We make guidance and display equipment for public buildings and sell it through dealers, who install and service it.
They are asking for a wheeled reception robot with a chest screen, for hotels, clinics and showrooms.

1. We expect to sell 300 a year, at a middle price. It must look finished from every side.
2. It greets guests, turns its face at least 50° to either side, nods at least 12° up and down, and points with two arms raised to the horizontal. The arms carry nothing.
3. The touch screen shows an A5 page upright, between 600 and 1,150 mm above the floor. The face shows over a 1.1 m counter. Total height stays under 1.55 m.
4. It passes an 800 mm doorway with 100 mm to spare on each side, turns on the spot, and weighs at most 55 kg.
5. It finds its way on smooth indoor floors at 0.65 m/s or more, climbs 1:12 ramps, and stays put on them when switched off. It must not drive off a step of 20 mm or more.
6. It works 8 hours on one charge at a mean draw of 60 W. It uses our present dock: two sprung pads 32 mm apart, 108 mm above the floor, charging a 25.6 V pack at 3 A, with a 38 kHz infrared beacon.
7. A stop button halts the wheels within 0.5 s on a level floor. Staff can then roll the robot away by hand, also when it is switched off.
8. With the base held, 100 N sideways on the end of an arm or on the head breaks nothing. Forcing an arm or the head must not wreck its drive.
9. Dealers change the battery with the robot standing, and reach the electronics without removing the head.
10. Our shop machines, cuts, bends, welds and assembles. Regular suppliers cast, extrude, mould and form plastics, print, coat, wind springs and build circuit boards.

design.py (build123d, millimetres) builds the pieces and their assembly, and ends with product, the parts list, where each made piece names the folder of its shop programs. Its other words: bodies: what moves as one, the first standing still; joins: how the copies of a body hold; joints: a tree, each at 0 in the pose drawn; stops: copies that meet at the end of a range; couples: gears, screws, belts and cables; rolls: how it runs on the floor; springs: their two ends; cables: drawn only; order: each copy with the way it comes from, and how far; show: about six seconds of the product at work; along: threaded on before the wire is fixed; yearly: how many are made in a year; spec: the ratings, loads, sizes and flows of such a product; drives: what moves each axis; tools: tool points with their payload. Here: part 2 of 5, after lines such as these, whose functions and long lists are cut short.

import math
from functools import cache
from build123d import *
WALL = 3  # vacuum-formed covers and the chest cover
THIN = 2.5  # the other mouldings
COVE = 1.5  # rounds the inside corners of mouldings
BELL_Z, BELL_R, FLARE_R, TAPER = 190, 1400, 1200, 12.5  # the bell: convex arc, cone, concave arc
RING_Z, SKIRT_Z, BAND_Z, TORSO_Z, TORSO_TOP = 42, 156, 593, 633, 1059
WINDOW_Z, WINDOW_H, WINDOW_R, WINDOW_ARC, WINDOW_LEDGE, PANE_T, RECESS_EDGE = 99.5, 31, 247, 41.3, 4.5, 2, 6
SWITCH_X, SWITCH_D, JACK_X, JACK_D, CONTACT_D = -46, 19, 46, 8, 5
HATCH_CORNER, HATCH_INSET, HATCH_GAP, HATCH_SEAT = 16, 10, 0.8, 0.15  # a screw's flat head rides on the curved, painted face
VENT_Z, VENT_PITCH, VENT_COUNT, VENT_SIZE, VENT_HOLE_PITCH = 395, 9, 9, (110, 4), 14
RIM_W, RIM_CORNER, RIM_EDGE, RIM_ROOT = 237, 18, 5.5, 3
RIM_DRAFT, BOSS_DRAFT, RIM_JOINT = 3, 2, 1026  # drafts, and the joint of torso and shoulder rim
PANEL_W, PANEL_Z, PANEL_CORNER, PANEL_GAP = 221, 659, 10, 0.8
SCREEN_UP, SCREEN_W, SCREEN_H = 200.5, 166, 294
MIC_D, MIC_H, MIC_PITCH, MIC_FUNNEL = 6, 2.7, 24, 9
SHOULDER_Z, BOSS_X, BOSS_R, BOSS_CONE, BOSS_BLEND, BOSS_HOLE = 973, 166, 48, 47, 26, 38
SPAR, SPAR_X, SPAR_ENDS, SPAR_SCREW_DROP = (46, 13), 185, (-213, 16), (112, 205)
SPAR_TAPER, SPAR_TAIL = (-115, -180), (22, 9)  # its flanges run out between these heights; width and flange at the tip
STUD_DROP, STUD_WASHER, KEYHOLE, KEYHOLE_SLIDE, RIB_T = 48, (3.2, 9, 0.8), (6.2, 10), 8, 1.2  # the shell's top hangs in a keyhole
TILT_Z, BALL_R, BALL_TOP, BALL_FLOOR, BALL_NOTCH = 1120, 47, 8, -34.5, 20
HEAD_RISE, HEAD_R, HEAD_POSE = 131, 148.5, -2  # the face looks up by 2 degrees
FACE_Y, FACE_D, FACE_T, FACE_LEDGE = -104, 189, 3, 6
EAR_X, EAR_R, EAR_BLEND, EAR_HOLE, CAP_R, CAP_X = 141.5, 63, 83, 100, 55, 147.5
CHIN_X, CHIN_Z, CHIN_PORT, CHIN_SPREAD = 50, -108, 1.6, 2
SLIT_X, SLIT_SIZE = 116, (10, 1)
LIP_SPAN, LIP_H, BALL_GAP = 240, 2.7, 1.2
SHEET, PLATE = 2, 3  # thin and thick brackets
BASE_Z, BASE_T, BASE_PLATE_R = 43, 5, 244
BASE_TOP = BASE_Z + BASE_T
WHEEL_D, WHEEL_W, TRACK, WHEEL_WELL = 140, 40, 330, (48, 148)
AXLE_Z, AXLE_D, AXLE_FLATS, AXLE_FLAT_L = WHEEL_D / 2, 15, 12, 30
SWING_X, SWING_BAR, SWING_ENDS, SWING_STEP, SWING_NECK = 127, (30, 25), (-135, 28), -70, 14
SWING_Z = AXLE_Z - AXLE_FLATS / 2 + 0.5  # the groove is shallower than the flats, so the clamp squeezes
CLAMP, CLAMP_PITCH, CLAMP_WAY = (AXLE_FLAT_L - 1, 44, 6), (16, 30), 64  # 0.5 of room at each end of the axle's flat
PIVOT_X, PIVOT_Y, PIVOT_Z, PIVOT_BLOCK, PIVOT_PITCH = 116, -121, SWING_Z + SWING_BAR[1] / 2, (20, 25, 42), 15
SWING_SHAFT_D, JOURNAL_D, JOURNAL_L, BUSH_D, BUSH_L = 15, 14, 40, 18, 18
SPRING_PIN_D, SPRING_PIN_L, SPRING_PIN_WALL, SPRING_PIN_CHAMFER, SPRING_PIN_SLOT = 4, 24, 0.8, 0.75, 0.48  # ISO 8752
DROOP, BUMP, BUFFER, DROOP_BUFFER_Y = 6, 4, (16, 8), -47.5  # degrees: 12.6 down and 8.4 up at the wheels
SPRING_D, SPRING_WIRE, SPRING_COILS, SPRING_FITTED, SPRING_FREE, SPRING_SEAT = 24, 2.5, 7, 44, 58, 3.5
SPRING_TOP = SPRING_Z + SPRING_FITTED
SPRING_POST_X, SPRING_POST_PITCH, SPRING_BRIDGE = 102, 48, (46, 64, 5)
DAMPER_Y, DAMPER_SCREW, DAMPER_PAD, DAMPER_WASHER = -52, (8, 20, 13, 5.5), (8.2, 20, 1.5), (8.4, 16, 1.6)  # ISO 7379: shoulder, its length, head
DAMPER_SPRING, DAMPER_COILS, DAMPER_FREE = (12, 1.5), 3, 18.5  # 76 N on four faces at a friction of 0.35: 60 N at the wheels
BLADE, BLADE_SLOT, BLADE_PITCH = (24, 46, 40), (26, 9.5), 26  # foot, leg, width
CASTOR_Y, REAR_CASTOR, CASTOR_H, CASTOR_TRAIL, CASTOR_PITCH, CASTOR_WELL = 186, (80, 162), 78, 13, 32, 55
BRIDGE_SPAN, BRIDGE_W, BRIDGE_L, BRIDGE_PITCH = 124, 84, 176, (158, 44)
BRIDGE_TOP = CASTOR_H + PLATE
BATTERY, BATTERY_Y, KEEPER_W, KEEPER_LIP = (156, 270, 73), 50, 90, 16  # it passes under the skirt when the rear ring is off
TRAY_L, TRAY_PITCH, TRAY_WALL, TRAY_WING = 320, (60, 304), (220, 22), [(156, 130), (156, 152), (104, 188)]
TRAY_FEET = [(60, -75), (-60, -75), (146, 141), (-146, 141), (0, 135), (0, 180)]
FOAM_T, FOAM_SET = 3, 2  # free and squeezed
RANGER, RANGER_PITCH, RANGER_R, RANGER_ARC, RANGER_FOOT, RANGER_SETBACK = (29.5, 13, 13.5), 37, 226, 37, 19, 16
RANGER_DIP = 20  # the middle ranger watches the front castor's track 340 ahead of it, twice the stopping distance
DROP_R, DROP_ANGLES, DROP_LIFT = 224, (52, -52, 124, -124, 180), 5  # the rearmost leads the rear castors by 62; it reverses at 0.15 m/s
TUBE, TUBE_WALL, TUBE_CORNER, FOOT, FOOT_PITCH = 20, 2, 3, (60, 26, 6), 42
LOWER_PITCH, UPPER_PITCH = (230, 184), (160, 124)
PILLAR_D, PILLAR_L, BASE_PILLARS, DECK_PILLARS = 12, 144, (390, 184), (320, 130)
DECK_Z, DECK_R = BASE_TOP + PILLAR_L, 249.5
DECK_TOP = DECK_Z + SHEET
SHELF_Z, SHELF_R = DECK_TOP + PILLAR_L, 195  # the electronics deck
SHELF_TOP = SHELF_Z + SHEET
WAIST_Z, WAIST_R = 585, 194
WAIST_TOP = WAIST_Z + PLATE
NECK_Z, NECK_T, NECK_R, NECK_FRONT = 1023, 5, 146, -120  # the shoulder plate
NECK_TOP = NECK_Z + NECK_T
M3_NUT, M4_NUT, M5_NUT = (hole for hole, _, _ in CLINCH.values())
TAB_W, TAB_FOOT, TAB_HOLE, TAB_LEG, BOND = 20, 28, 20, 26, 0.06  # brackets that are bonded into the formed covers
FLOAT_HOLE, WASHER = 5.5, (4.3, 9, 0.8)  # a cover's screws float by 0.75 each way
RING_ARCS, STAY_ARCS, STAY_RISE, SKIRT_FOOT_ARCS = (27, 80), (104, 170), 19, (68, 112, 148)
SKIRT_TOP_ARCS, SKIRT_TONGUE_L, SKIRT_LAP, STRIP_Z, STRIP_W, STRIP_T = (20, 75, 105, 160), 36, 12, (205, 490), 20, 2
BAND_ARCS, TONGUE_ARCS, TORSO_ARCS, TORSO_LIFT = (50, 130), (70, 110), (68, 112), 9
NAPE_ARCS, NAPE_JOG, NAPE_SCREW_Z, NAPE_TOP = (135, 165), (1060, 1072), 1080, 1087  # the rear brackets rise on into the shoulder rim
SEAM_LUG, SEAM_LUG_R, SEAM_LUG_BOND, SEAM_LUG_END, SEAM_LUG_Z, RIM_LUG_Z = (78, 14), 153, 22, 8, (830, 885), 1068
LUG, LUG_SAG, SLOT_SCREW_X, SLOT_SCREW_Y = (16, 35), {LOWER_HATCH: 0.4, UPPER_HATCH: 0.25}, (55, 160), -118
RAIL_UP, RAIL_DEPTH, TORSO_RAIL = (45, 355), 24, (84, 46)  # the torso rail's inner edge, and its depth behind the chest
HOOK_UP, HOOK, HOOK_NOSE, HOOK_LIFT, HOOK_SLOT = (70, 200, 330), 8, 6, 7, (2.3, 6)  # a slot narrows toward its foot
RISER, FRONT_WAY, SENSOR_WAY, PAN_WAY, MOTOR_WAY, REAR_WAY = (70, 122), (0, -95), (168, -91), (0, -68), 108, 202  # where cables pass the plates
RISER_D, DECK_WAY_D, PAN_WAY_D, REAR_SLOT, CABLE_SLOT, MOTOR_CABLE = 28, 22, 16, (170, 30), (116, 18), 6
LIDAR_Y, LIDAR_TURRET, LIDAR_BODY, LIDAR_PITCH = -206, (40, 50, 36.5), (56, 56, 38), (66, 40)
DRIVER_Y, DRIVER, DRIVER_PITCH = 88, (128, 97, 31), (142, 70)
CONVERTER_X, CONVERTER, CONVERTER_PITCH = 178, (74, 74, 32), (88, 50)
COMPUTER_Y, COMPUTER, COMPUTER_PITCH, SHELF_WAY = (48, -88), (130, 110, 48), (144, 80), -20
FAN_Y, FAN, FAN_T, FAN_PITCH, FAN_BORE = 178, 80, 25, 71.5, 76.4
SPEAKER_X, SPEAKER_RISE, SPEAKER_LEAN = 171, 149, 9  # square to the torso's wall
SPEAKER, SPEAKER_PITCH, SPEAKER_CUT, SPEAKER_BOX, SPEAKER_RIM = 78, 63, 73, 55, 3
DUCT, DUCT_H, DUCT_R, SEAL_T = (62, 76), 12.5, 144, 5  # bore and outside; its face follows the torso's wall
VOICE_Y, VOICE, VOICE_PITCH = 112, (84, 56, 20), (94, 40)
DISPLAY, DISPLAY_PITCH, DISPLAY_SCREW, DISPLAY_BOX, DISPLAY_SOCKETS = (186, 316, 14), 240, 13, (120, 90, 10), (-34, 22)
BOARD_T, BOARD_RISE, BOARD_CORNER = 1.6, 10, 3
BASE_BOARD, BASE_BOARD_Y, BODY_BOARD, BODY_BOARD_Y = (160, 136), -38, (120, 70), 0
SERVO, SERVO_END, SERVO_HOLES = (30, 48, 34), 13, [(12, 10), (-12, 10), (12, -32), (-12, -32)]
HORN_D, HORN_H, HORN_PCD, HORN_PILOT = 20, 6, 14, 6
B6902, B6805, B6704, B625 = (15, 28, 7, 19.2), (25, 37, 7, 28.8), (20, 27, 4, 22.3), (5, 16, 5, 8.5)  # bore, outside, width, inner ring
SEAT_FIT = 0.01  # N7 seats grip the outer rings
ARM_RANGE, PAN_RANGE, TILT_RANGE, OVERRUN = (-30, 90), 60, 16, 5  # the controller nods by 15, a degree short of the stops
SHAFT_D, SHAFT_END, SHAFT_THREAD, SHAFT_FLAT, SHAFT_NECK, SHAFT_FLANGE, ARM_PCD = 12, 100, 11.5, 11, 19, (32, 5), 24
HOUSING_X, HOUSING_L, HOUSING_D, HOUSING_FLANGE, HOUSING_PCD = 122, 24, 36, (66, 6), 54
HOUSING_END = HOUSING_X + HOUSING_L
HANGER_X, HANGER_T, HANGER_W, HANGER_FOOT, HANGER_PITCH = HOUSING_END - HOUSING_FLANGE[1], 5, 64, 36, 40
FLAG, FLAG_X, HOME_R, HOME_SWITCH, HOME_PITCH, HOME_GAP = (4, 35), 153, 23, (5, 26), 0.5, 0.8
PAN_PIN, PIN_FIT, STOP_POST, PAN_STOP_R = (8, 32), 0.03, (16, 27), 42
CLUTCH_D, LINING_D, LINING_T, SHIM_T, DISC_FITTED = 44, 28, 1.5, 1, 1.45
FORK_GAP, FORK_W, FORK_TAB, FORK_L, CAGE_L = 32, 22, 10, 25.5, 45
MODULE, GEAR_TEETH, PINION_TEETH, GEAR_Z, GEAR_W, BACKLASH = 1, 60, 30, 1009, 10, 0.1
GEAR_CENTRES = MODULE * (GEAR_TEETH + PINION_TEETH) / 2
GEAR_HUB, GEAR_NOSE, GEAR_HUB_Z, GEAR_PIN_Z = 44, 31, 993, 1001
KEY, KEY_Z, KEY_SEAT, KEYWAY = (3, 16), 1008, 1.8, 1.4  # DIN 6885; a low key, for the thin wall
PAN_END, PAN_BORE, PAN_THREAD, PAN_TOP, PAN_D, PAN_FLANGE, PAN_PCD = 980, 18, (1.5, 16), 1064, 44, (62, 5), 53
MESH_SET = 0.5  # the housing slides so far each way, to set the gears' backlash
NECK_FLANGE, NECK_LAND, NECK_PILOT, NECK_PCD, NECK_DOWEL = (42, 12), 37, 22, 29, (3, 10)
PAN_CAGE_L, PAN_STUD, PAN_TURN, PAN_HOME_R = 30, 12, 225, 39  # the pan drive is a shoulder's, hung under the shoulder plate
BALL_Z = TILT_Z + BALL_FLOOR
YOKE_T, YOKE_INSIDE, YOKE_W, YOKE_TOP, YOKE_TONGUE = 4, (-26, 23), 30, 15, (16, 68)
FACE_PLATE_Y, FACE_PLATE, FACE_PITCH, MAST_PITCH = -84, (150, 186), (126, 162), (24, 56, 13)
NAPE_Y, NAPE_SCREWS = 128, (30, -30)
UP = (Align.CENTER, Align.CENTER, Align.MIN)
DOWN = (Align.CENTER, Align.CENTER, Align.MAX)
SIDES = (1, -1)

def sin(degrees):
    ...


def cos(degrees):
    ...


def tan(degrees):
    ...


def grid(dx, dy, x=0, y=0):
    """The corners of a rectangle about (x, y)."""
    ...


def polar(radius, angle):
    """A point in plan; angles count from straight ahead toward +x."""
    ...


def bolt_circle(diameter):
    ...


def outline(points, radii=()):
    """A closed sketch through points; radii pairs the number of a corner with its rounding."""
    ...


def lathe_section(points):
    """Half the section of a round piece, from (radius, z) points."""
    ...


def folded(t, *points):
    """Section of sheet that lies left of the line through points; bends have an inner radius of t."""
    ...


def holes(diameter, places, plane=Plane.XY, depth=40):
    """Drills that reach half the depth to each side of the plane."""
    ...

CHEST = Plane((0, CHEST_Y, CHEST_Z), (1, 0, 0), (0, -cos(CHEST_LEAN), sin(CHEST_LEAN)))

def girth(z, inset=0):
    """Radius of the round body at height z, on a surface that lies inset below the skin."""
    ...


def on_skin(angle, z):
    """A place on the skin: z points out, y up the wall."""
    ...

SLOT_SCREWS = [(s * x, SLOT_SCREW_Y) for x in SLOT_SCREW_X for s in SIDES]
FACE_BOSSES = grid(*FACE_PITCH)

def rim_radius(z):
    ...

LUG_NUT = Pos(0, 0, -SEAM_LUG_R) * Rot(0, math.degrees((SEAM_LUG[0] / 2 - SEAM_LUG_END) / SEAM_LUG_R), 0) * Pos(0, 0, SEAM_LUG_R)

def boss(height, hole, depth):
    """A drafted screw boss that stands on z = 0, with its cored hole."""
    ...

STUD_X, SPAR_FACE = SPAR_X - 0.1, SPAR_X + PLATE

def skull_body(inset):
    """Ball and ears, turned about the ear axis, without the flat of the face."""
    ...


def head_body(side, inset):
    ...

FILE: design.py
def head_half(side):
    with BuildPart() as half:
        add(head_body(side, 0))
        split(bisect_by=Plane.XZ, keep=Keep.TOP if side < 0 else Keep.BOTTOM)
        with BuildPart(mode=Mode.PRIVATE) as lip:  # the front's lip enters a rebate in the rear
            add(skull_body(THIN / 2 - 0.1 * side))
            Box(LIP_SPAN + side, LIP_H + 0.2 * side, 2 * HEAD_R, align=(Align.CENTER, Align.MIN, Align.CENTER), mode=Mode.INTERSECT)
        add(lip.part, mode=Mode.ADD if side < 0 else Mode.SUBTRACT)
        add(head_body(side, THIN), mode=Mode.SUBTRACT)
        for s in SIDES:
            add(holes(EAR_HOLE, [(0, 0)], Plane.YZ.offset(s * EAR_X), 16), mode=Mode.SUBTRACT)
        with Locations((0, 0, -HEAD_RISE)):
            Sphere(BALL_R + BALL_GAP, mode=Mode.SUBTRACT)
    return half.part


CHIN_Y = -math.sqrt(HEAD_R ** 2 - CHIN_X ** 2 - CHIN_Z ** 2)
CHIN_SEAT = CHIN_Y + 13


@cache
def make_head_front():
    with BuildPart() as front:
        add(head_half(-1))
        add(holes(FACE_D - 2 * FACE_LEDGE, [(0, 0)], Plane.XZ.offset(-FACE_Y)), mode=Mode.SUBTRACT)
        for x, z in FACE_BOSSES:
            height = FACE_PLATE_Y - FACE_Y - 1.5
            add(Pos(x, FACE_PLATE_Y, z) * Rot(90, 0, 0) * boss(height, 2.3, height - 1))
        for s in SIDES:
            with BuildPart():  # holds a microphone behind three ports
                with Locations(Pos(s * CHIN_X, CHIN_SEAT, CHIN_Z) * Rot(90, 0, 0)):
                    Cone(MIC_D / 2 + 1.5, MIC_D / 2 + 1.8, 24, align=UP)
                    Cone(MIC_D / 2 + 0.05, MIC_D / 2 - 0.15, 24, align=UP, mode=Mode.SUBTRACT)
                add(skull_body(1), mode=Mode.INTERSECT)
            ports = [(s * (CHIN_X + x), CHIN_Z + z) for x, z in (polar(CHIN_SPREAD, a) for a in (45, 165, 285))]
            add(holes(CHIN_PORT, ports, Plane.XZ.offset(-CHIN_Y), 20), mode=Mode.SUBTRACT)
        with BuildSketch(Plane.XZ):  # short slits beside the face
            with Locations((SLIT_X, 0), (-SLIT_X, 0)):
                SlotOverall(*SLIT_SIZE)
        extrude(amount=HEAD_R, mode=Mode.SUBTRACT)
    return front.part


@cache
def make_head_rear():
    with BuildPart() as rear:
        add(head_half(1))
        for z in NAPE_SCREWS:
            with BuildPart():
                with Locations(Pos(0, NAPE_Y, z) * Rot(-90, 0, 0)):
                    Cone(6.2, 6.8, 30, align=UP)
                add(skull_body(1), mode=Mode.INTERSECT)
            add(nape_well(z), mode=Mode.SUBTRACT)
            add(holes(4.5, [(0, z)], Plane.XZ.offset(-NAPE_Y), 10), mode=Mode.SUBTRACT)
    return rear.part


def nape_well(z):
    return Pos(0, NAPE_Y + THIN, z) * Rot(-90, 0, 0) * Solid.make_cone(4.2, 4.8, 30)


def make_face_window():
    with BuildPart() as window:
        with BuildSketch():
            Circle(FACE_D / 2)
        extrude(amount=FACE_T)
    return window.part


CAP_SEAT = EAR_X + (EAR_R - EAR_HOLE / 2) * tan(2) + 0.05  # the cap's rim lies on the ear here


def cap_dome(inset=0):
    radius, top, rim = (EAR_HOLE / 2 - 1.35, CAP_X - CAP_SEAT - inset, 0) if inset else (CAP_R, CAP_X - CAP_SEAT, 1.2)
    with BuildPart() as dome:
        with BuildSketch(Plane.XZ):
            with BuildLine():
                TangentArc((0, top), (radius, rim), tangent=(1, 0))
                Polyline((radius, rim), *([(radius, 0)] if rim else []), (0, 0), (0, top))
            make_face()
        revolve(axis=Axis.Z)
    return dome.part


@cache
def make_ear_cap():
    """z = 0 lies on the ear; a bead on the skirt snaps behind the wall. Parting the head frees it."""
    r = EAR_HOLE / 2 - 0.15
    with BuildPart() as cap:
        add(cap_dome())
        add(cap_dome(2.2), mode=Mode.SUBTRACT)
        revolve(lathe_section([(r, 0), (r, -THIN - 0.15), (r + 0.85, -THIN - 0.15), (r + 0.85, -THIN - 0.7), (r - 0.2, -6.5), (r - 1, -6.5), (r - 1.2, 0)]), Axis.Z)
    return cap.part


@cache
def ball_body(inset):
    with BuildPart() as ball:
        Sphere(BALL_R - inset, rotation=(0, 0, 45))
        if inset:
            Cone(BALL_R - inset, BALL_R - inset + 0.2, BALL_TOP + 1, align=UP, rotation=(0, 0, 45))
        split(bisect_by=Plane.XY.offset(BALL_FLOOR + inset))
        if inset:
            fillet(ball.faces().sort_by(Axis.Z)[0].edges(), COVE)
    return ball.part


@cache
def make_neck_ball():
    """The origin lies on the tilt axis."""
    with BuildPart() as ball:
        add(ball_body(0))
        split(bisect_by=Plane.XY.offset(BALL_TOP), keep=Keep.BOTTOM)
        add(ball_body(THIN), mode=Mode.SUBTRACT)
        with BuildSketch(Plane.YZ):  # the driver reaches the yoke through these
            Circle(BALL_NOTCH / 2)
            Polygon((BALL_NOTCH / 2, 0), (BALL_NOTCH / 2 + 1, 12), (-BALL_NOTCH / 2 - 1, 12), (-BALL_NOTCH / 2, 0), align=None)
        extrude(amount=BALL_R + 1, both=True, mode=Mode.SUBTRACT)
        add(holes(NECK_LAND + 0.3, [(0, 0)], Plane.XY.offset(BALL_FLOOR)), mode=Mode.SUBTRACT)  # the yoke sits on the shaft, metal to metal
        with Locations(*[(*p, BALL_FLOOR + THIN) for p in grid(YOKE_W + 2, YOKE_W + 2.4)]):  # pegs beside the yoke turn the ball with it
            Cone(1, 0.9, 3, align=UP)
    return ball.part


# ==== Places that several pieces share
def both_sides(arcs):
    return [s * a for a in arcs for s in SIDES]


def facing(angle, radius, z):
    """A place whose x points outward at that angle."""
    return Pos(*polar(radius, angle), z) * Rot(0, 0, angle - 90)


def tab_radius(z0, z_pad, lean):
    """Where the corner of a bracket stands, so that its flat pad lies a bond line inside the round wall."""
    wall = girth(z_pad, WALL)
    return wall + (z_pad - z0) * tan(lean) - TAB_W ** 2 / 8 / wall - BOND


RING_LEAN, SKIRT_LEAN = -4, 1
RING_TABS = [facing(a, tab_radius(BASE_TOP, BASE_TOP + 25, RING_LEAN) - 0.03, BASE_TOP) for a in both_sides(RING_ARCS)]
STAYS = [facing(a, tab_radius(BASE_TOP, BASE_TOP + 25, RING_LEAN) - 0.03, BASE_TOP) for a in both_sides(STAY_ARCS)]
STAY_SCREWS = [on_skin(a, BASE_TOP + STAY_RISE * cos(RING_LEAN) + WALL * sin(RING_LEAN)) for a in both_sides(STAY_ARCS)]
SKIRT_FEET = [facing(a, tab_radius(DECK_TOP, DECK_TOP + 4, SKIRT_LEAN), DECK_TOP) for a in both_sides(SKIRT_FOOT_ARCS)]
SKIRT_TOPS = [on_skin(a, BAND_Z + SKIRT_LAP - SKIRT_TONGUE_L / 2) * Pos(0, 0, -WALL - TAB_W ** 2 / 8 / WAIST_R - BOND - SHEET) for a in both_sides(SKIRT_TOP_ARCS)]
BAND_TABS = [facing(a, tab_radius(WAIST_TOP, BAND_Z + 50, TAPER), WAIST_TOP) for a in both_sides(BAND_ARCS)]
TORSO_TAB_R = tab_radius(NECK_TOP, NECK_TOP, 0)
TORSO_TABS, NAPE_TABS = [[facing(a, TORSO_TAB_R, NECK_TOP) for a in both_sides(arcs)] for arcs in (TORSO_ARCS, NAPE_ARCS)]
TONGUES = [facing(a, tab_radius(TORSO_Z + 2, TORSO_Z + 30, TAPER), TORSO_Z + 2) for a in both_sides(TONGUE_ARCS)]
DRIVES = [Rot(0, 0, a) * Pos(SWING_X, 0, 0) for a in (0, 180)]
SPRING_POSTS = [(SPRING_POST_X - SWING_X, s * SPRING_POST_PITCH / 2) for s in SIDES]
PIVOTS = [Pos(s * PIVOT_X, PIVOT_Y, BASE_TOP) for s in SIDES]
PIVOT_SCREWS = [(0, s * PIVOT_PITCH / 2) for s in SIDES]
CASTORS = {"front": (0, -CASTOR_Y), "right rear": REAR_CASTOR, "left rear": (-REAR_CASTOR[0], REAR_CASTOR[1])}
FRONT_CASTOR, *REAR_CASTORS = [Pos(*p, 0) for p in CASTORS.values()]
CASTOR_FIXINGS = grid(CASTOR_PITCH, CASTOR_PITCH)
SHORT_RISE, TALL_RISE = [(WINDOW_Z + RANGER[2] * sin(RANGER_DIP) - z) / cos(RANGER_DIP) for z in (BRIDGE_TOP, BASE_TOP)]
RANGER_MOUNTS = [facing(0, CASTOR_Y + CASTOR_PITCH / 2 + RANGER_SETBACK, BRIDGE_TOP),
                 *(facing(s * RANGER_ARC, RANGER_R - TALL_RISE * sin(RANGER_DIP), BASE_TOP) for s in SIDES)]
DROPS = [Pos(*polar(DROP_R, a), BASE_TOP + DROP_LIFT + 1.5) * Rot(0, 0, a) * Rot(180, 0, 0) for a in DROP_ANGLES]
SPEAKER_MOUNTS = [Rot(0, 0, a) * Pos(SPEAKER_X, 0, WAIST_TOP) for a in (0, 180)]
ARMS = [Pos(0, 0, SHOULDER_Z) * Rot(0, 0, a) for a in (0, 180)]
CONVERTERS = [Pos(s * CONVERTER_X, 0, DECK_TOP) * Rot(0, 0, 90) for s in SIDES]
COMPUTERS = [Pos(0, y, SHELF_TOP) * Rot(0, 0, a) for y, a in zip(COMPUTER_Y, (0, 180))]
PAN_DRIVE = Pos(0, GEAR_CENTRES, 0) * Rot(0, 0, PAN_TURN)
PAN_POSTS = [p for p in bolt_circle(HOUSING_PCD) if (PAN_DRIVE * Pos(*p)).position.Y > GEAR_CENTRES - 1]  # the pan gear is in the way of a fourth
DAMPER_X = SWING_X - SWING_BAR[0] / 2
BLADES = [Pos(s * (DAMPER_X - DAMPER_PAD[2]), DAMPER_Y, BASE_TOP) * Rot(0, 0, 90 - 90 * s) for s in SIDES]
BLADE_FIXINGS = [(8 - BLADE[0], s * BLADE_PITCH / 2) for s in SIDES]
RAIL_X = DISPLAY[0] / 2 + 0.1


def carried(places, points):
    """Plan positions of points that stand at each of the places."""
    return [tuple((place * Pos(*p)).position)[:2] for place in places for p in points]


def tab_holes(places):
    return carried(places, [(-TAB_HOLE, 0)])


def foot_holes(pitch):
    return [(x + s * FOOT_PITCH / 2, y) for x, y in grid(*pitch) for s in SIDES]


def board_holes(size, y=0):
    """Mounting holes: the corners, and the middle of a long side."""
    return grid(size[0] - 10, size[1] - 10, 0, y) + [(0, y + s * (size[1] / 2 - 5)) for s in SIDES if size[0] > 150]


RANGER_FIXINGS = [(6 - RANGER_FOOT, s * 15) for s in SIDES]
RANGER_EARS = [(s * RANGER_PITCH / 2, 0) for s in SIDES]
KEEPER_FIXINGS = grid(*TRAY_PITCH, 0, BATTERY_Y)
STAND_FIXINGS = [(-18, s * 28) for s in SIDES]  # feet of the speaker and fan brackets
HANGER_FIXINGS = [(HANGER_X - HANGER_FOOT + 10, s * HANGER_PITCH / 2) for s in SIDES]
FAN_MOUNT = Pos(0, FAN_Y, SHELF_TOP) * Rot(0, 0, 90)
PAN_STOPS = [polar(PAN_STOP_R, s * (PAN_RANGE + OVERRUN + math.degrees(math.asin((PAN_PIN[0] + STOP_POST[0]) / 2 / PAN_STOP_R)))) for s in SIDES]
UNIT_FIXINGS = grid(*DRIVER_PITCH, 0, DRIVER_Y) + carried(CONVERTERS, grid(*CONVERTER_PITCH))
SMALL_FIXINGS = grid(*LIDAR_PITCH, 0, LIDAR_Y) + board_holes(BASE_BOARD, BASE_BOARD_Y)
SHELF_FIXINGS = carried(COMPUTERS, grid(*COMPUTER_PITCH)) + carried([FAN_MOUNT], STAND_FIXINGS)
WAIST_FIXINGS = tab_holes(BAND_TABS) + grid(*VOICE_PITCH, 0, VOICE_Y)


def cut_round(*patterns):
    """Circles for a plate's sketch, from pairs of diameter and places."""
    return [Pos(*p) * Circle(d / 2, mode=Mode.PRIVATE) for d, places in patterns for p in places]


def flat_plate(width, length, corner, t, *patterns):
    with BuildPart() as plate:
        with BuildSketch():
            RectangleRounded(width, length, corner)
            add(cut_round(*patterns), mode=Mode.SUBTRACT)
        extrude(amount=t)
    return plate.part


def turned(profile, centre=False):
    """A round piece from (radius, z) points; centre closes it along the axis."""
    with BuildPart() as piece:
        revolve(lathe_section([(0, profile[0][1]), *profile, (0, profile[-1][1])] if centre else profile), Axis.Z)
    return piece.part


def tapped_hole(d, thread, drilled, drill):
    """A blind thread that goes down from z = 0, with the drill's point and a countersink."""
    return turned([(d / 2 + 0.3, 0), (d / 2, -0.3), (d / 2, -thread), (drill / 2, -thread), (drill / 2, -drilled), (0, -drilled - drill / 2 / tan(59)), (0, 0)])


# ==== Chassis
def make_base_plate():
    with BuildPart() as plate:
        with BuildSketch():
            Circle(BASE_PLATE_R)
            with Locations((TRACK / 2, 0), (-TRACK / 2, 0)):
                RectangleRounded(*WHEEL_WELL, 6, mode=Mode.SUBTRACT)
            with Locations(*DRIVES):  # a wheel drops out through its well with its clamp, axle and cable
                with Locations((AXLE_FLAT_L / 4, 0)):
                    RectangleRounded(1.5 * AXLE_FLAT_L + 4, CLAMP_WAY, 4, mode=Mode.SUBTRACT)
                SlotOverall(2 * AXLE_FLAT_L, AXLE_D + 3, mode=Mode.SUBTRACT)
            with Locations((0, -CASTOR_Y - 50)):
                SlotCenterToCenter(100, 2 * CASTOR_WELL, rotation=90, mode=Mode.SUBTRACT)
            with Locations(*[Pos(*polar(DROP_R + 3, a)) * Rot(0, 0, a) for a in DROP_ANGLES]):
                RectangleRounded(RANGER[0] + 1, RANGER[1] + 8, 1.5, mode=Mode.SUBTRACT)
            with Locations(*[(s * x, 0) for x in (206, 220) for s in SIDES]):  # air inlets
                SlotOverall(50, 6, rotation=90, mode=Mode.SUBTRACT)
            add(cut_round((2 * CASTOR_WELL, carried(REAR_CASTORS, [(0, 0)])), (6.6, foot_holes(LOWER_PITCH)), (FLOAT_HOLE, tab_holes(RING_TABS)),
                          (5.5, grid(*BASE_PILLARS) + carried(DRIVES, SPRING_POSTS) + carried(PIVOTS, PIVOT_SCREWS)), (4.5, TRAY_FEET),
                          (11, tab_holes(SKIRT_FEET)),  # the driver reaches the skirt's screws through these
                          (5, carried([FRONT_CASTOR], grid(*BRIDGE_PITCH))), (4, tab_holes(STAYS) + carried(BLADES, BLADE_FIXINGS)),
                          (3, carried(DROPS, RANGER_EARS) + carried(RANGER_MOUNTS[1:], RANGER_FIXINGS))), mode=Mode.SUBTRACT)
        extrude(amount=BASE_T)
    return plate.part


def hat(t, length, span, height):
    """Section of a bridge with two feet."""
    return folded(t, (-length / 2, 0), (-span / 2, 0), (-span / 2, height), (span / 2, height), (span / 2, 0), (length / 2, 0))


def make_castor_bridge():
    height = CASTOR_H - BASE_TOP
    with BuildPart() as bridge:
        extrude(Plane.XZ * hat(PLATE, BRIDGE_L, BRIDGE_SPAN, height), BRIDGE_W / 2, both=True)
        add(holes(5.5, grid(*BRIDGE_PITCH)), mode=Mode.SUBTRACT)
        add(holes(4.5, CASTOR_FIXINGS, Plane.XY.offset(height)), mode=Mode.SUBTRACT)
    return bridge.part


def pillar_profile(length):
    return [(PILLAR_D / 2 - 0.5, 0), (PILLAR_D / 2, 0.5), (PILLAR_D / 2, length - 0.5), (PILLAR_D / 2 - 0.5, length)]


STOP_THREAD, PILLAR_THREAD, BLOCK_THREAD = (6, 13, 17, 5), (5, 13, 16, 4.2), (5, 13, 17, 4.2)  # size, thread, drilled depth, drill
SPRING_POST_L = SPRING_TOP - BASE_TOP


def tapped_rod(length):
    with BuildPart() as rod:
        add(turned(pillar_profile(length), centre=True))
        with Locations(Rot(180, 0, 0), Pos(0, 0, length)):
            add(tapped_hole(*PILLAR_THREAD), mode=Mode.SUBTRACT)
    return rod.part


@cache
def make_spring_post():
    return tapped_rod(SPRING_POST_L)


@cache
def make_pillar():
    return tapped_rod(PILLAR_L)


AXLE_GROOVE = (AXLE_D + 0.2, AXLE_Z + AXLE_FLATS / 2 - SWING_Z)
SPRING_POCKET = SPRING_D + 0.6
SWING_PIN_X = SWING_X + (SWING_BAR[0] - SWING_NECK) / 2
SWING_HALF = SWING_X + SWING_BAR[0] / 2


def swing_arm(side):
    """The origin lies under the wheel's axle; the neck passes outside the front post."""
    (width, height), (front, rear) = SWING_BAR, SWING_ENDS
    neck = width / 2 - SWING_NECK
    plan = [(width / 2, front), (width / 2, rear), (-width / 2, rear), (-width / 2, SWING_STEP), (neck, SWING_STEP), (neck, front)]
    with BuildPart() as arm:
        extrude(outline([(side * x, y) for x, y in plan]), height, dir=(0, 0, 1))
        Box(width, *AXLE_GROOVE, align=UP, mode=Mode.SUBTRACT)
        add(holes(SPRING_POCKET, [(0, 0)], Plane.XY.offset(height), 2 * SPRING_SEAT), mode=Mode.SUBTRACT)
        add(holes(JOURNAL_D, [(PIVOT_Y, height / 2)], Plane.YZ), mode=Mode.SUBTRACT)
        add(holes(SPRING_PIN_D, [(side * (SWING_PIN_X - SWING_X), PIVOT_Y)], depth=60), mode=Mode.SUBTRACT)
        with Locations(*[Pos(*p) * Rot(180, 0, 0) for p in grid(*CLAMP_PITCH)]):
            add(tapped_hole(*BLOCK_THREAD), mode=Mode.SUBTRACT)
        with Locations(Pos(-side * width / 2, DAMPER_Y, height / 2) * Rot(0, -90 * side, 0)):  # for the damper's screw
            add(tapped_hole(*STOP_THREAD), mode=Mode.SUBTRACT)
    return arm.part


def make_right_swing_arm():
    return swing_arm(1)


def make_left_swing_arm():
    return swing_arm(-1)


def journal_profile(side):
    r = (JOURNAL_D - 0.03) / 2
    return [(radius, side * (SWING_HALF - z)) for radius, z in ((r - 0.6, 0), (r, 0.6), (r, JOURNAL_L), (SWING_SHAFT_D / 2, JOURNAL_L))]


def make_swing_shaft():
    """Both arms are pinned to it, so the wheels rise and fall together and the body can't lean on its springs."""
    with BuildPart() as shaft:
        add(turned(journal_profile(-1) + journal_profile(1)[::-1], centre=True))
        add(holes(SPRING_PIN_D, [(0, s * SWING_PIN_X) for s in SIDES], Plane.XZ), mode=Mode.SUBTRACT)
    return shaft.part


@cache
def make_pivot_block():
    with BuildPart() as block:
        Box(*PIVOT_BLOCK, align=UP)
        add(holes(BUSH_D, [(0, PIVOT_Z - BASE_TOP)], Plane.YZ), mode=Mode.SUBTRACT)
        with Locations(*[Pos(*p) * Rot(180, 0, 0) for p in PIVOT_SCREWS]):
            add(tapped_hole(*BLOCK_THREAD), mode=Mode.SUBTRACT)
    return block.part


@cache
def make_axle_clamp():
    return flat_plate(*CLAMP[:2], 3, CLAMP[2], (5.5, grid(*CLAMP_PITCH)))


@cache
def make_wheel_spring():  # the room that its coils take
    return ring(SPRING_D - 2 * SPRING_WIRE, SPRING_D, SPRING_FITTED)


DAMPER_FITTED = DAMPER_SCREW[1] - 2 * DAMPER_PAD[2] - SHEET - DAMPER_WASHER[2]


@cache
def make_damper_spring():  # the room that its coils take
    outside, wire = DAMPER_SPRING
    return ring(outside - 2 * wire, outside, DAMPER_FITTED)

@cache
def make_damper_blade():
    """Stands on the base plate; two pads on the swing arm pinch it, so that the body neither rocks nor bounces on its castors."""
    middle = PIVOT_Z - BASE_TOP + (DAMPER_Y - PIVOT_Y) * (sin(BUMP) - sin(DROOP)) / 2
    with BuildPart() as blade:
        add(angle_bracket(*BLADE, (FLOAT_HOLE, BLADE_FIXINGS)))
        with BuildSketch(Plane.YZ):
            with Locations((0, middle)):
                SlotOverall(*BLADE_SLOT, rotation=90)
        extrude(amount=-SHEET, mode=Mode.SUBTRACT)
    return blade.part


@cache
def make_spring_bridge():
    """Seats the spring; the post that hangs from it guides the spring and carries the bump stop."""
    middle = SPRING_POSTS[0][0] - PILLAR_D / 2 - 1 + SPRING_BRIDGE[0] / 2
    with BuildPart() as bridge:
        with BuildSketch():
            with Locations((middle, 0)):
                RectangleRounded(*SPRING_BRIDGE[:2], 6)
            add(cut_round((5.5, SPRING_POSTS), (6.6, [(0, 0)])), mode=Mode.SUBTRACT)
        extrude(amount=SPRING_BRIDGE[2])
    return bridge.part


TRAY_SCREWS, SUNK_HEAD = TRAY_FEET + carried(REAR_CASTORS, CASTOR_FIXINGS), 9  # ISO 10642 M4


def make_battery_tray():
    """Its wings carry the rear castors."""
    half, front = BATTERY[0] / 2 + 2 + PLATE, BATTERY_Y - TRAY_L / 2
    flat, (length, height) = half - 2 * PLATE, TRAY_WALL
    right = [(flat, front + length), (flat, TRAY_WING[0][1]), *TRAY_WING, (KEEPER_W / 2, TRAY_WING[-1][1]), (KEEPER_W / 2, front + TRAY_L)]
    with BuildPart() as tray:
        extrude(Plane.XZ.offset(-front) * folded(PLATE, (-half, height), (-half, 0), (half, 0), (half, height)), length, dir=(0, 1, 0))
        extrude(outline(right + [(-x, y) for x, y in right[::-1]], [(k, 5) for k in range(1, 13)]), PLATE, dir=(0, 0, 1))
        add(holes(4.5, TRAY_SCREWS) + holes(M5_NUT, KEEPER_FIXINGS), mode=Mode.SUBTRACT)
        with Locations(*[(*p, PLATE) for p in TRAY_SCREWS]):
            Cone(2, SUNK_HEAD / 2, SUNK_HEAD / 2 - 2, align=DOWN, mode=Mode.SUBTRACT)
    return tray.part


@cache
def make_battery_keeper():
    """Holds one end of the battery down on a foam pad; with the rear one off, the battery slides out."""
    end, top = BATTERY[1] / 2 + 0.5, BATTERY[2] + FOAM_SET
    with BuildPart() as keeper:
        extrude(Plane.YZ * folded(PLATE, (end - KEEPER_LIP - PLATE, top), (end, top), (end, 0), (TRAY_L / 2, 0)), KEEPER_W / 2, both=True)
        add(holes(5.5, [(s * TRAY_PITCH[0] / 2, TRAY_PITCH[1] / 2) for s in SIDES]), mode=Mode.SUBTRACT)
    return keeper.part


@cache
def make_battery_pad():
    return flat_plate(KEEPER_W - 2, KEEPER_LIP - 2, 1, FOAM_T)


def on_leg(lean=0):
    """The outer face of a bracket's leg: y runs up it."""
    return Location(Plane((0, 0, 0), (0, 1, 0), (cos(lean), 0, sin(lean))))


def angle_bracket(foot, leg, width, foot_pattern, leg_patterns=(), lean=0, t=SHEET):
    """The foot lies on z = 0 and runs to -x; the leg rises at x = 0 and leans over the foot."""
    with BuildPart() as bracket:
        extrude(Plane.XZ * folded(t, (-foot, 0), (0, 0), (-leg * sin(lean), leg * cos(lean))), width / 2, both=True)
        add(holes(*foot_pattern, depth=4 * t), mode=Mode.SUBTRACT)
        for diameter, places in leg_patterns:
            add(holes(diameter, places, on_leg(lean), 4 * t), mode=Mode.SUBTRACT)
    return bracket.part


def ranger_bracket(rise, foot, foot_pattern):
    return angle_bracket(foot, rise + 7, 48, foot_pattern, [(M3_NUT, [(y, rise) for y, _ in RANGER_EARS])], -RANGER_DIP)


def make_short_ranger_bracket():
    """Shares the front castor's two forward screws."""
    return ranger_bracket(SHORT_RISE, RANGER_SETBACK + 7, (4.5, [(-RANGER_SETBACK, s * CASTOR_PITCH / 2) for s in SIDES]))


@cache
def make_tall_ranger_bracket():
    return ranger_bracket(TALL_RISE, RANGER_FOOT, (3.4, RANGER_FIXINGS))


# ==== Frame
def post_tube(length):
    with BuildPart() as tube:
        with BuildSketch():
            RectangleRounded(TUBE, TUBE, TUBE_CORNER)
            RectangleRounded(TUBE - 2 * TUBE_WALL, TUBE - 2 * TUBE_WALL, TUBE_CORNER - TUBE_WALL, mode=Mode.SUBTRACT)
        extrude(amount=length)
    return tube.part


LOWER_L, UPPER_L = WAIST_Z - BASE_TOP - 2 * FOOT[2], NECK_Z - WAIST_TOP - 2 * FOOT[2]


@cache
def make_lower_post():
    return post_tube(LOWER_L)


@cache
def make_upper_post():
    return post_tube(UPPER_L)


@cache
def make_post_foot():
    return flat_plate(*FOOT[:2], 4, FOOT[2], (6, [(s * FOOT_PITCH / 2, 0) for s in SIDES]), (8, [(0, 0)]))


def post_openings():
    return [Pos(*p) * RectangleRounded(FOOT[0] + 4, FOOT[1] + 4, 4, mode=Mode.PRIVATE) for p in grid(*LOWER_PITCH)]


MOTOR_WAYS, SENSOR_WAYS = [(s * MOTOR_WAY, 0) for s in SIDES], [(s * SENSOR_WAY[0], SENSOR_WAY[1]) for s in SIDES]
RISERS = [(s * RISER[0], RISER[1]) for s in SIDES]


def make_sensor_deck():
    with BuildPart() as deck:
        with BuildSketch():
            Circle(DECK_R)
            add(post_openings(), mode=Mode.SUBTRACT)
            with Locations((0, REAR_WAY)):
                SlotOverall(*REAR_SLOT, mode=Mode.SUBTRACT)
            add(cut_round((LIDAR_TURRET[1] + 1.5, [(0, LIDAR_Y)]), (5.5, grid(*BASE_PILLARS) + grid(*DECK_PILLARS)), (FLOAT_HOLE, tab_holes(SKIRT_FEET)),
                          (DECK_WAY_D, MOTOR_WAYS + SENSOR_WAYS), (M4_NUT, SLOT_SCREWS + UNIT_FIXINGS), (M3_NUT, SMALL_FIXINGS)), mode=Mode.SUBTRACT)
        extrude(amount=SHEET)
    return deck.part


def make_electronics_deck():
    with BuildPart() as deck:
        with BuildSketch():
            Circle(SHELF_R)
            add(post_openings(), mode=Mode.SUBTRACT)
            with Locations((0, SHELF_WAY)):
                SlotOverall(*CABLE_SLOT, mode=Mode.SUBTRACT)
            add(cut_round((RISER_D, RISERS), (5.5, grid(*DECK_PILLARS)), (56, [(s * 130, 0) for s in SIDES]),
                          (M4_NUT, SHELF_FIXINGS)), mode=Mode.SUBTRACT)
        extrude(amount=SHEET)
    return deck.part


def make_waist_plate():
    with BuildPart() as plate:
        with BuildSketch():
            Circle(WAIST_R)
            with Locations(FRONT_WAY):
                SlotOverall(*CABLE_SLOT, mode=Mode.SUBTRACT)
            add(cut_round((RISER_D, RISERS), (6.6, foot_holes(LOWER_PITCH) + foot_holes(UPPER_PITCH)),
                          (4.5, carried(SPEAKER_MOUNTS, STAND_FIXINGS)), (M4_NUT, WAIST_FIXINGS), (M3_NUT, board_holes(BODY_BOARD, BODY_BOARD_Y))), mode=Mode.SUBTRACT)
        extrude(amount=PLATE)
    return plate.part


def make_shoulder_plate():
    with BuildPart() as plate:
        with BuildSketch():
            Circle(NECK_R)
            split(bisect_by=Plane.XZ.offset(-NECK_FRONT), keep=Keep.BOTTOM)
            SlotCenterToCenter(2 * MESH_SET, PAN_D + 0.2, rotation=90, mode=Mode.SUBTRACT)
            add(cut_round((PAN_WAY_D, [PAN_WAY]), (HOME_SWITCH[0], [(0, -PAN_HOME_R)]), (44, [(0, 108), (78, 0), (-78, 0)]),
                          (6.6, foot_holes(UPPER_PITCH) + PAN_STOPS), (5.5, carried(ARMS, HANGER_FIXINGS)), (4.5, carried([PAN_DRIVE], PAN_POSTS)),
                          (4, bolt_circle(PAN_PCD) + tab_holes(TORSO_TABS + NAPE_TABS))), mode=Mode.SUBTRACT)
        extrude(amount=NECK_T)
    return plate.part


def cover_bracket(lean, leg=TAB_LEG, hole=M4_NUT):
    return angle_bracket(TAB_FOOT, leg, TAB_W, (hole, [(-TAB_HOLE, 0)]), lean=lean)


@cache
def make_ring_bracket():
    return cover_bracket(RING_LEAN)


@cache
def make_skirt_foot_bracket():
    return cover_bracket(SKIRT_LEAN)


@cache
def make_ring_stay():
    """Stays on the base plate; the rear ring is screwed to it from outside."""
    return angle_bracket(TAB_FOOT, STAY_RISE + 8, TAB_W, (FLOAT_HOLE, [(-TAB_HOLE, 0)]), [(M4_NUT, [(0, STAY_RISE)])], RING_LEAN)


@cache
def make_skirt_tongue():
    """Stands between the waist plate's rim and the waist band, which keep the skirt's top in place and leave its height free."""
    return flat_plate(TAB_W, SKIRT_TONGUE_L, 3, SHEET)


@cache
def make_band_bracket():
    return cover_bracket(TAPER, leg=TORSO_Z + 10 - WAIST_TOP, hole=FLOAT_HOLE)


@cache
def make_torso_bracket():
    return cover_bracket(0, hole=FLOAT_HOLE)


def nape_pad(z):
    """A point of the nape bracket's upper face, which lies a bond line inside the shoulder rim."""
    sag = TAB_W ** 2 / 8 / (rim_radius(NAPE_TOP) - THIN)
    return rim_radius(z) - THIN - sag - BOND - TORSO_TAB_R, z - NECK_TOP


NAPE_NUT = Pos(nape_pad(NAPE_SCREW_Z)[0], 0, NAPE_SCREW_Z - NECK_TOP) * on_leg(1)


@cache
def make_nape_bracket():
    """Holds the rear torso on the shoulder plate, and the shoulder rim at an even gap round it."""
    with BuildPart() as bracket:
        section = folded(SHEET, (-TAB_FOOT, 0), (0, 0), (0, NAPE_JOG[0] - NECK_TOP), nape_pad(NAPE_JOG[1]), nape_pad(NAPE_TOP))
        extrude(Plane.XZ * section, TAB_W / 2, both=True)
        add(holes(FLOAT_HOLE, [(-TAB_HOLE, 0)], depth=4 * SHEET) + holes(M4_NUT, [(0, 0)], NAPE_NUT, 4 * SHEET), mode=Mode.SUBTRACT)
    return bracket.part


SEAM_LUG_ARC = math.degrees(SEAM_LUG[0] / SEAM_LUG_R)


@cache
def make_seam_lug():
    """Bonded inside a front cover; the rear one is screwed to it, flush. The middle of its outer face lies on the origin."""
    with BuildPart() as lug:
        with BuildSketch(Plane.XZ):
            with BuildLine():
                outer, inner = [CenterArc((0, -SEAM_LUG_R), r, 90 - SEAM_LUG_ARC / 2, SEAM_LUG_ARC) for r in (SEAM_LUG_R, SEAM_LUG_R - SHEET)]
                Line(outer @ 0, inner @ 0)
                Line(outer @ 1, inner @ 1)
            make_face()
        extrude(amount=SEAM_LUG[1] / 2, both=True)
        add(holes(M4_NUT, [(0, 0)], LUG_NUT, 4 * SHEET), mode=Mode.SUBTRACT)
    return lug.part


@cache
def make_torso_tongue():
    """Drops behind the waist band and keeps the torso's lower edge in."""
    with BuildPart() as tongue:
        extrude(Plane.XZ * folded(SHEET, (0, -TORSO_LIFT - 1.5), (0, 0), (-TAB_LEG * sin(TAPER), TAB_LEG * cos(TAPER))), TAB_W / 2, both=True)
    return tongue.part


@cache
def make_hatch_lug():
    return flat_plate(*LUG, 3, SHEET, (M4_NUT, [(0, HATCH_INSET - LUG[1] / 2)]))


def equipment_stand(rise, size, cut_out, pitch, hole, foot_hole, lean=0):
    return angle_bracket(30, rise + size / 2 + 3, size + 6, (foot_hole, STAND_FIXINGS), [(cut_out, [(0, rise)]), (hole, grid(pitch, pitch, 0, rise))], lean)


@cache
def make_speaker_bracket():
    return equipment_stand(SPEAKER_RISE, SPEAKER, SPEAKER_CUT, SPEAKER_PITCH, M3_NUT, M4_NUT, SPEAKER_LEAN)


def duct_saddle(section):
    """A sketch, raised to the duct's curved face."""
    with BuildPart() as saddle:
        extrude(section, DUCT_H + 1)
        with Locations((0, 0, DUCT_H - DUCT_R)):
            Cylinder(DUCT_R, 2 * DUCT[1], rotation=(90, 0, 0), mode=Mode.INTERSECT)
    return saddle.part


@cache
def make_speaker_duct():
    """Leads the sound to the large holes of the grille, and keeps it from the microphones."""
    with BuildSketch() as section:
        Circle(DUCT[1] / 2)
        Circle(DUCT[0] / 2, mode=Mode.SUBTRACT)
    return duct_saddle(section.sketch)


@cache
def make_speaker_gasket():
    """A flat ring of foam, stuck to the duct and drawn free; the torso squeezes it by a third."""
    with BuildSketch() as section:
        for d, mode in zip(DUCT[::-1], (Mode.ADD, Mode.SUBTRACT)):
            Ellipse(DUCT_R * math.sin(d / 2 / (DUCT_R + SEAL_T / 2)), d / 2, mode=mode)
    with BuildPart() as gasket:
        thicken(duct_saddle(section.sketch).faces().sort_by(Axis.Z)[-1], SEAL_T)
    return gasket.part


def make_fan_bracket():
    return equipment_stand(VENT_Z - SHELF_TOP, FAN, FAN_BORE, FAN_PITCH, M4_NUT, 4.5)


def on_chest(up, out):
    """y and z of a point that lies so far up the chest and out of it."""
    point = CHEST.from_local_coords((0, up, out))
    return point.Y, point.Z


def screen_rail(side):
    """Bonded behind the chest cover; holds the display on its gasket and hangs in a torso rail by three hooks."""
    throat, back = RAIL_DEPTH + SHEET + 0.2, RAIL_DEPTH + HOOK
    hook = [(0, RAIL_DEPTH), (0, throat), (2 - HOOK_NOSE, throat), (-HOOK_NOSE, throat + 2), (-HOOK_NOSE, back), (HOOK - 3, back), (HOOK, back - 3), (HOOK, RAIL_DEPTH)]
    with BuildPart() as rail:
        section = folded(SHEET, (PANEL_W / 2 - 1.5, -WALL - BOND), (RAIL_X, -WALL - BOND), (RAIL_X, -RAIL_DEPTH))
        extrude(CHEST * (Plane.XZ.offset(-RAIL_UP[0]) * section), RAIL_UP[1] - RAIL_UP[0], dir=CHEST.y_dir)
        for seat in HOOK_UP:
            extrude(Plane.YZ.offset(RAIL_X) * outline([on_chest(seat + up, -depth) for up, depth in hook]), SHEET, dir=(1, 0, 0))
        add(holes(3.4, [on_chest(SCREEN_UP + s * DISPLAY_PITCH / 2, -DISPLAY_SCREW) for s in SIDES], Plane.YZ.offset(RAIL_X), 10), mode=Mode.SUBTRACT)
        if side < 0:
            mirror(about=Plane.YZ, mode=Mode.REPLACE)
    return rail.part


def make_right_screen_rail():
    return screen_rail(1)


def make_left_screen_rail():
    return screen_rail(-1)


def torso_rail(side):
    """Bonded inside the raised rim, from its trimmed edge. The slots draw the rim to an even gap as the chest cover is hung in them."""
    def wall(depth):
        return RIM_W / 2 - WALL + (depth - WALL) * tan(RIM_DRAFT) - BOND, -depth

    (edge, leg), (foot, mouth) = TORSO_RAIL, HOOK_SLOT
    slot = [(foot / 2, 0), (foot / 2, 2), (mouth / 2, HOOK_LIFT - 1), (mouth / 2, HOOK + HOOK_LIFT + 2)]
    with BuildPart() as rail:
        section = folded(SHEET, wall(leg), wall(RAIL_DEPTH), (edge, -RAIL_DEPTH))
        extrude(CHEST * (Plane.XZ.offset(-RAIL_UP[0]) * section), RAIL_UP[1] - RAIL_UP[0], dir=CHEST.y_dir)
        with BuildSketch(CHEST.offset(-RAIL_DEPTH)):
            with Locations(*[(RAIL_X + SHEET / 2, seat) for seat in HOOK_UP]):
                add(outline(slot + [(-x, y) for x, y in slot[::-1]]))
        extrude(amount=2 * SHEET, both=True, mode=Mode.SUBTRACT)
        if side < 0:
            mirror(about=Plane.YZ, mode=Mode.REPLACE)
    return rail.part


def make_right_torso_rail():
    return torso_rail(1)


def make_left_torso_rail():
    return torso_rail(-1)


def make_screen_gasket():
    with BuildPart() as gasket:
        with BuildSketch():
            RectangleRounded(DISPLAY[0] - 1, DISPLAY[1] - 1, 2)
            RectangleRounded(SCREEN_W + 3, SCREEN_H + 6, 3, mode=Mode.SUBTRACT)
        extrude(amount=FOAM_T)
    return gasket.part


def contact_profile():
    return [(CONTACT_D / 2 - 0.6, -16), (CONTACT_D / 2, -15.4), (CONTACT_D / 2, 0), (10, 0), (10, 6), (8.5, 7.5)]


@cache
def make_dock_contact():
    return turned(contact_profile(), centre=True)


def make_base_board():
    return flat_plate(*BASE_BOARD, BOARD_CORNER, BOARD_T, (3.2, board_holes(BASE_BOARD)))


def make_body_board():
    return flat_plate(*BODY_BOARD, BOARD_CORNER, BOARD_T, (3.2, board_holes(BODY_BOARD)))


# ==== Shoulder: z runs outward along the axis, from the robot's middle
def housing_profile(bearing, z0, z1):
    """The bore of a housing with a bearing seat at each end, from z0 to z1."""
    seat, waist = (bearing[1] - SEAT_FIT) / 2, bearing[1] / 2 - 1.2
    return [(seat + 0.4, z0), (seat, z0 + 0.4), (seat, z0 + bearing[2]), (waist, z0 + bearing[2]),
            (waist, z1 - bearing[2]), (seat, z1 - bearing[2]), (seat, z1 - 0.4), (seat + 0.4, z1)]


def shoulder_housing_profiles():
    r, flange = HOUSING_D / 2, HOUSING_FLANGE[0] / 2
    outside = [(r - 0.6, HOUSING_X), (r, HOUSING_X + 0.6), (r, HANGER_X), (flange, HANGER_X), (flange, HOUSING_END - 0.5), (flange - 0.5, HOUSING_END)]
    return outside, housing_profile(B6902, HOUSING_X, HOUSING_END)


@cache
def make_shoulder_housing():
    outside, inside = shoulder_housing_profiles()
    with BuildPart() as housing:
        add(turned(outside + inside[::-1]))
        add(holes(4.5, bolt_circle(HOUSING_PCD), Plane.XY.offset(HOUSING_END)), mode=Mode.SUBTRACT)
        add(holes(HOME_SWITCH[0], [(0, -HOME_R)], Plane.XY.offset(HOUSING_END), 2 * HOUSING_FLANGE[1]), mode=Mode.SUBTRACT)  # M5 x 0.5
    return housing.part


def spindle_profile(end, foot):
    """The clutch's thread and the journal of a shaft, in a housing that begins at foot."""
    r, journal, step = SHAFT_D / 2, (B6902[0] - SEAT_FIT) / 2, foot + 0.5
    return [(r - 0.8, end), (r, end + 0.8), (r, step), (journal - 0.4, step), (journal, step + 0.4), (journal, foot + HOUSING_L), (SHAFT_NECK / 2, foot + HOUSING_L)]


def clutch_flat(foot):
    """Keys the clutch washers."""
    return Pos(SHAFT_FLAT - SHAFT_D / 2, 0, foot - SHIM_T / 2) * Box(4, SHAFT_D, 30, align=(Align.MIN, Align.CENTER, Align.MAX), mode=Mode.PRIVATE)


def shoulder_shaft_profile():
    r, flange, back = SHAFT_D / 2, SHAFT_FLANGE[0] / 2, SPAR_X - SHAFT_FLANGE[1]
    return spindle_profile(SHAFT_END, HOUSING_X) + [(SHAFT_NECK / 2, back), (flange, back), (flange, SPAR_X), (r, SPAR_X), (r, SPAR_FACE - 0.5), (r - 0.5, SPAR_FACE)]


@cache
def make_shoulder_shaft():
    with BuildPart() as shaft:
        add(turned(shoulder_shaft_profile(), centre=True))
        add(clutch_flat(HOUSING_X), mode=Mode.SUBTRACT)
        add(holes(3, bolt_circle(ARM_PCD), Plane.XY.offset(SPAR_X), 12), mode=Mode.SUBTRACT)
        add(holes(FLAG[0] + 0.1, [(0, FLAG_X)], Plane.XZ), mode=Mode.SUBTRACT)
    return shaft.part


SPACER = (B6902[0] + 0.2, SHAFT_NECK, HOUSING_L - 2 * B6902[2])


@cache
def make_bearing_spacer():
    return ring(*SPACER)


@cache
def make_shoulder_hanger():
    drop = NECK_Z - SHOULDER_Z
    pattern = [(x, y + drop) for x, y in bolt_circle(HOUSING_PCD)]
    with BuildPart() as hanger:
        add(angle_bracket(HANGER_FOOT, drop + HANGER_W / 2, HANGER_W, (5, [(x - HANGER_X, y) for x, y in HANGER_FIXINGS]),
                          [(HOUSING_D + 0.3, [(0, drop)]), (4.5, pattern)], t=HANGER_T))
        with BuildSketch(Plane.YZ):  # clears the home switch
            SlotCenterPoint((0, drop + HOME_R / 2), (0, drop + HOME_R), HOME_SWITCH[0] + 1.5)
        extrude(amount=-HANGER_T, mode=Mode.SUBTRACT)
    return hanger.part


@cache
def make_arm_spar():
    """A steel channel, bolted straight to the shaft's flange; shell and back are screwed to its web, which stands on z = 0."""
    half, tip, (end, top), (deep, shallow) = SPAR[0] / 2, PLATE - SPAR[1], SPAR_ENDS, SPAR_TAPER
    flat, tail = half - 2 * PLATE, SPAR_TAIL[0] / 2
    with BuildPart() as spar:
        section = folded(PLATE, (half, tip), (half, PLATE), (-half, PLATE), (-half, tip))
        extrude(Plane.XZ.offset(-shallow) * section, top - shallow, dir=(0, 1, 0))
        extrude(Plane.YZ * outline([(deep, tip), (shallow, PLATE - SPAR_TAIL[1]), (shallow, tip)]), half, both=True, mode=Mode.SUBTRACT)
        extrude(outline([(flat, shallow), (-flat, shallow), (-tail, end), (tail, end)], [(2, 5), (3, 5)]), PLATE, dir=(0, 0, 1))
        add(holes(3.4, bolt_circle(ARM_PCD) + [(0, -drop) for drop in SPAR_SCREW_DROP]) + holes(SHAFT_D + 0.2, [(0, 0)]), mode=Mode.SUBTRACT)
        with BuildSketch():
            SlotCenterPoint((0, KEYHOLE_SLIDE / 2 - STUD_DROP), (0, -STUD_DROP), KEYHOLE[0])
            add(cut_round((KEYHOLE[1], [(0, KEYHOLE_SLIDE - STUD_DROP)])))
        extrude(amount=PLATE, mode=Mode.SUBTRACT)
    return spar.part


@cache
def make_clutch_washer():
    with BuildPart() as washer:
        with BuildSketch():
            Circle(LINING_D / 2)
            Circle(SHAFT_D / 2 + 0.1, mode=Mode.SUBTRACT)
            with Locations((SHAFT_FLAT - SHAFT_D / 2 + 0.1, 0)):
                Rectangle(3, SHAFT_D, align=(Align.MIN, Align.CENTER))
        extrude(amount=SHEET)
    return washer.part


@cache
def make_clutch_plate():
    with BuildPart() as plate:
        with BuildSketch():
            Circle(CLUTCH_D / 2)
            Circle(SHAFT_D / 2 + 0.15, mode=Mode.SUBTRACT)
            with Locations(*[(0, s * (FORK_GAP + SHEET) / 2) for s in SIDES]):  # the fork's tabs enter these
                Rectangle(FORK_TAB + 0.2, SHEET + 0.4, mode=Mode.SUBTRACT)
        extrude(amount=SHEET)
    return plate.part


def horn_holes(plane=Plane.XY):
    return holes(2.9, bolt_circle(HORN_PCD), plane, 10) + holes(HORN_PILOT + 0.2, [(0, 0)], plane, 10)


@cache
def make_drive_fork():
    half = FORK_GAP / 2 + SHEET
    with BuildPart() as fork:
        extrude(Plane.YZ * folded(SHEET, (-half, FORK_L), (-half, 0), (half, 0), (half, FORK_L)), FORK_W / 2, both=True)
        side = [(FORK_W / 2, -1), (FORK_W / 2, FORK_L - 9), (FORK_TAB / 2, FORK_L - 6), (FORK_TAB / 2, FORK_L - 0.8), (FORK_TAB / 2 - 0.8, FORK_L)]
        extrude(Plane.XZ * outline(side + [(-x, z) for x, z in side[::-1]]), FORK_GAP, both=True, mode=Mode.INTERSECT)
        add(horn_holes(), mode=Mode.SUBTRACT)
    return fork.part


@cache
def make_servo_plate():
    with BuildPart() as plate:
        with BuildSketch():
            with Locations((0, -6)):
                RectangleRounded(52, 64, 6)
            add(cut_round((HORN_D + 1, [(0, 0)]), (2.9, SERVO_HOLES), (4.5, bolt_circle(HOUSING_PCD))), mode=Mode.SUBTRACT)
        extrude(amount=PLATE)
    return plate.part


# ==== Neck
def pan_housing_profiles():
    r, flange, top = PAN_D / 2, PAN_FLANGE[0] / 2, NECK_TOP + PAN_FLANGE[1]
    outside = [(r - 0.6, NECK_Z), (r, NECK_Z + 0.6), (r, NECK_TOP), (flange, NECK_TOP), (flange, top), (r, top), (r, PAN_TOP - 0.5), (r - 0.5, PAN_TOP)]
    return outside, housing_profile(B6805, NECK_Z, PAN_TOP)


def make_pan_housing():
    outside, inside = pan_housing_profiles()
    with BuildPart() as housing:
        add(turned(outside + inside[::-1]))
        add(holes(4 + 2 * MESH_SET, bolt_circle(PAN_PCD), Plane.XY.offset(NECK_TOP)), mode=Mode.SUBTRACT)
    return housing.part


PAN_SPACER = (B6805[0] + 0.2, B6805[3], PAN_TOP - NECK_Z - 2 * B6805[2])


def make_pan_spacer():
    return ring(*PAN_SPACER)


YOKE_Z, NECK_THREAD, DOWEL_AT, DOWEL_DEPTH = BALL_Z + THIN, (3, 8, 10, 2.5), (-NECK_PCD / 2, 0), 8
KEY_X = B6805[0] / 2 - KEY_SEAT


def pan_shaft_profiles():
    r, shoulder, flange, bore = B6805[0] / 2 - 0.01, B6805[3] / 2 - 0.15, NECK_FLANGE[0] / 2, PAN_BORE / 2
    under, top = BALL_Z - NECK_FLANGE[1], YOKE_Z + YOKE_T - 0.5
    outside = [(r - 1, PAN_END), (r, PAN_END + 1), (r, PAN_TOP), (shoulder, PAN_TOP), (shoulder, under), (flange, under), (flange, BALL_Z),
               (NECK_LAND / 2, BALL_Z), (NECK_LAND / 2, YOKE_Z), (NECK_PILOT / 2, YOKE_Z), (NECK_PILOT / 2, top - 0.5), (NECK_PILOT / 2 - 0.5, top)]
    return outside, [(bore + 0.6, PAN_END), (bore, PAN_END + 0.6), (bore, top - 0.6), (bore + 0.6, top)]


def make_pan_shaft():
    """One nut clamps gear, inner rings and spacer against its shoulder."""
    outside, inside = pan_shaft_profiles()
    with BuildPart() as shaft:
        add(turned(outside + inside[::-1]))
        with BuildSketch(Plane((KEY_X, 0, KEY_Z), (0, 0, 1), (1, 0, 0))):
            SlotOverall(KEY[1], KEY[0])
        extrude(amount=KEY[0], mode=Mode.SUBTRACT)
        with Locations(*[(*p, YOKE_Z) for p in bolt_circle(NECK_PCD)]):
            add(tapped_hole(*NECK_THREAD), mode=Mode.SUBTRACT)
        add(holes(NECK_DOWEL[0] - PIN_FIT, [DOWEL_AT], Plane.XY.offset(YOKE_Z), 2 * DOWEL_DEPTH), mode=Mode.SUBTRACT)
    return shaft.part


def stop_post_profile():
    r, length = STOP_POST[0] / 2, STOP_POST[1]
    return [(r - 0.5, 0), (r, 0.5), (r, length - 0.5), (r - 0.5, length)]


@cache
def make_stop_post():
    """The pan gear's pin meets one of two, 5 degrees past each end of the range; two more stand in the wheel springs."""
    with BuildPart() as post:
        add(turned(stop_post_profile(), centre=True))
        with Locations((0, 0, STOP_POST[1])):
            add(tapped_hole(*STOP_THREAD), mode=Mode.SUBTRACT)
    return post.part


def gear_outline(teeth):
    """Involute teeth of 20 degrees; one of them stands on +x."""
    pitch = MODULE * teeth / 2
    base, root, tip = pitch * cos(20), pitch - 1.25 * MODULE, pitch + MODULE

    def flank(radius, centre, side):
        pressure = math.acos(min(base / radius, 1))
        half = (math.pi * MODULE / 2 - BACKLASH) / 2 / pitch + tan(20) - math.radians(20) - math.tan(pressure) + pressure
        return radius * math.cos(centre + side * half), radius * math.sin(centre + side * half)

    with BuildSketch() as gear:
        with BuildLine():
            for k in range(teeth):
                centre, step = 2 * math.pi * k / teeth, 2 * math.pi / teeth
                for side in SIDES:
                    ThreePointArc(*[flank(r, centre, side) for r in (root, pitch, tip)])
                RadiusArc(flank(tip, centre, 1), flank(tip, centre, -1), tip)
                RadiusArc(flank(root, centre + step, -1), flank(root, centre, 1), root)
        make_face()
    return gear.sketch


def pan_gear_profiles():
    tip, hub, nose, bore, top = MODULE * (GEAR_TEETH + 2) / 2, GEAR_HUB / 2, GEAR_NOSE / 2, B6805[0] / 2 + 0.02, GEAR_Z + GEAR_W
    outside = [(hub - 0.5, GEAR_HUB_Z), (hub, GEAR_HUB_Z + 0.5), (hub, GEAR_Z), (tip, GEAR_Z), (tip, top), (nose, top), (nose, NECK_Z)]
    return outside, [(bore, GEAR_HUB_Z), (bore, NECK_Z - 0.4), (bore + 0.4, NECK_Z)]
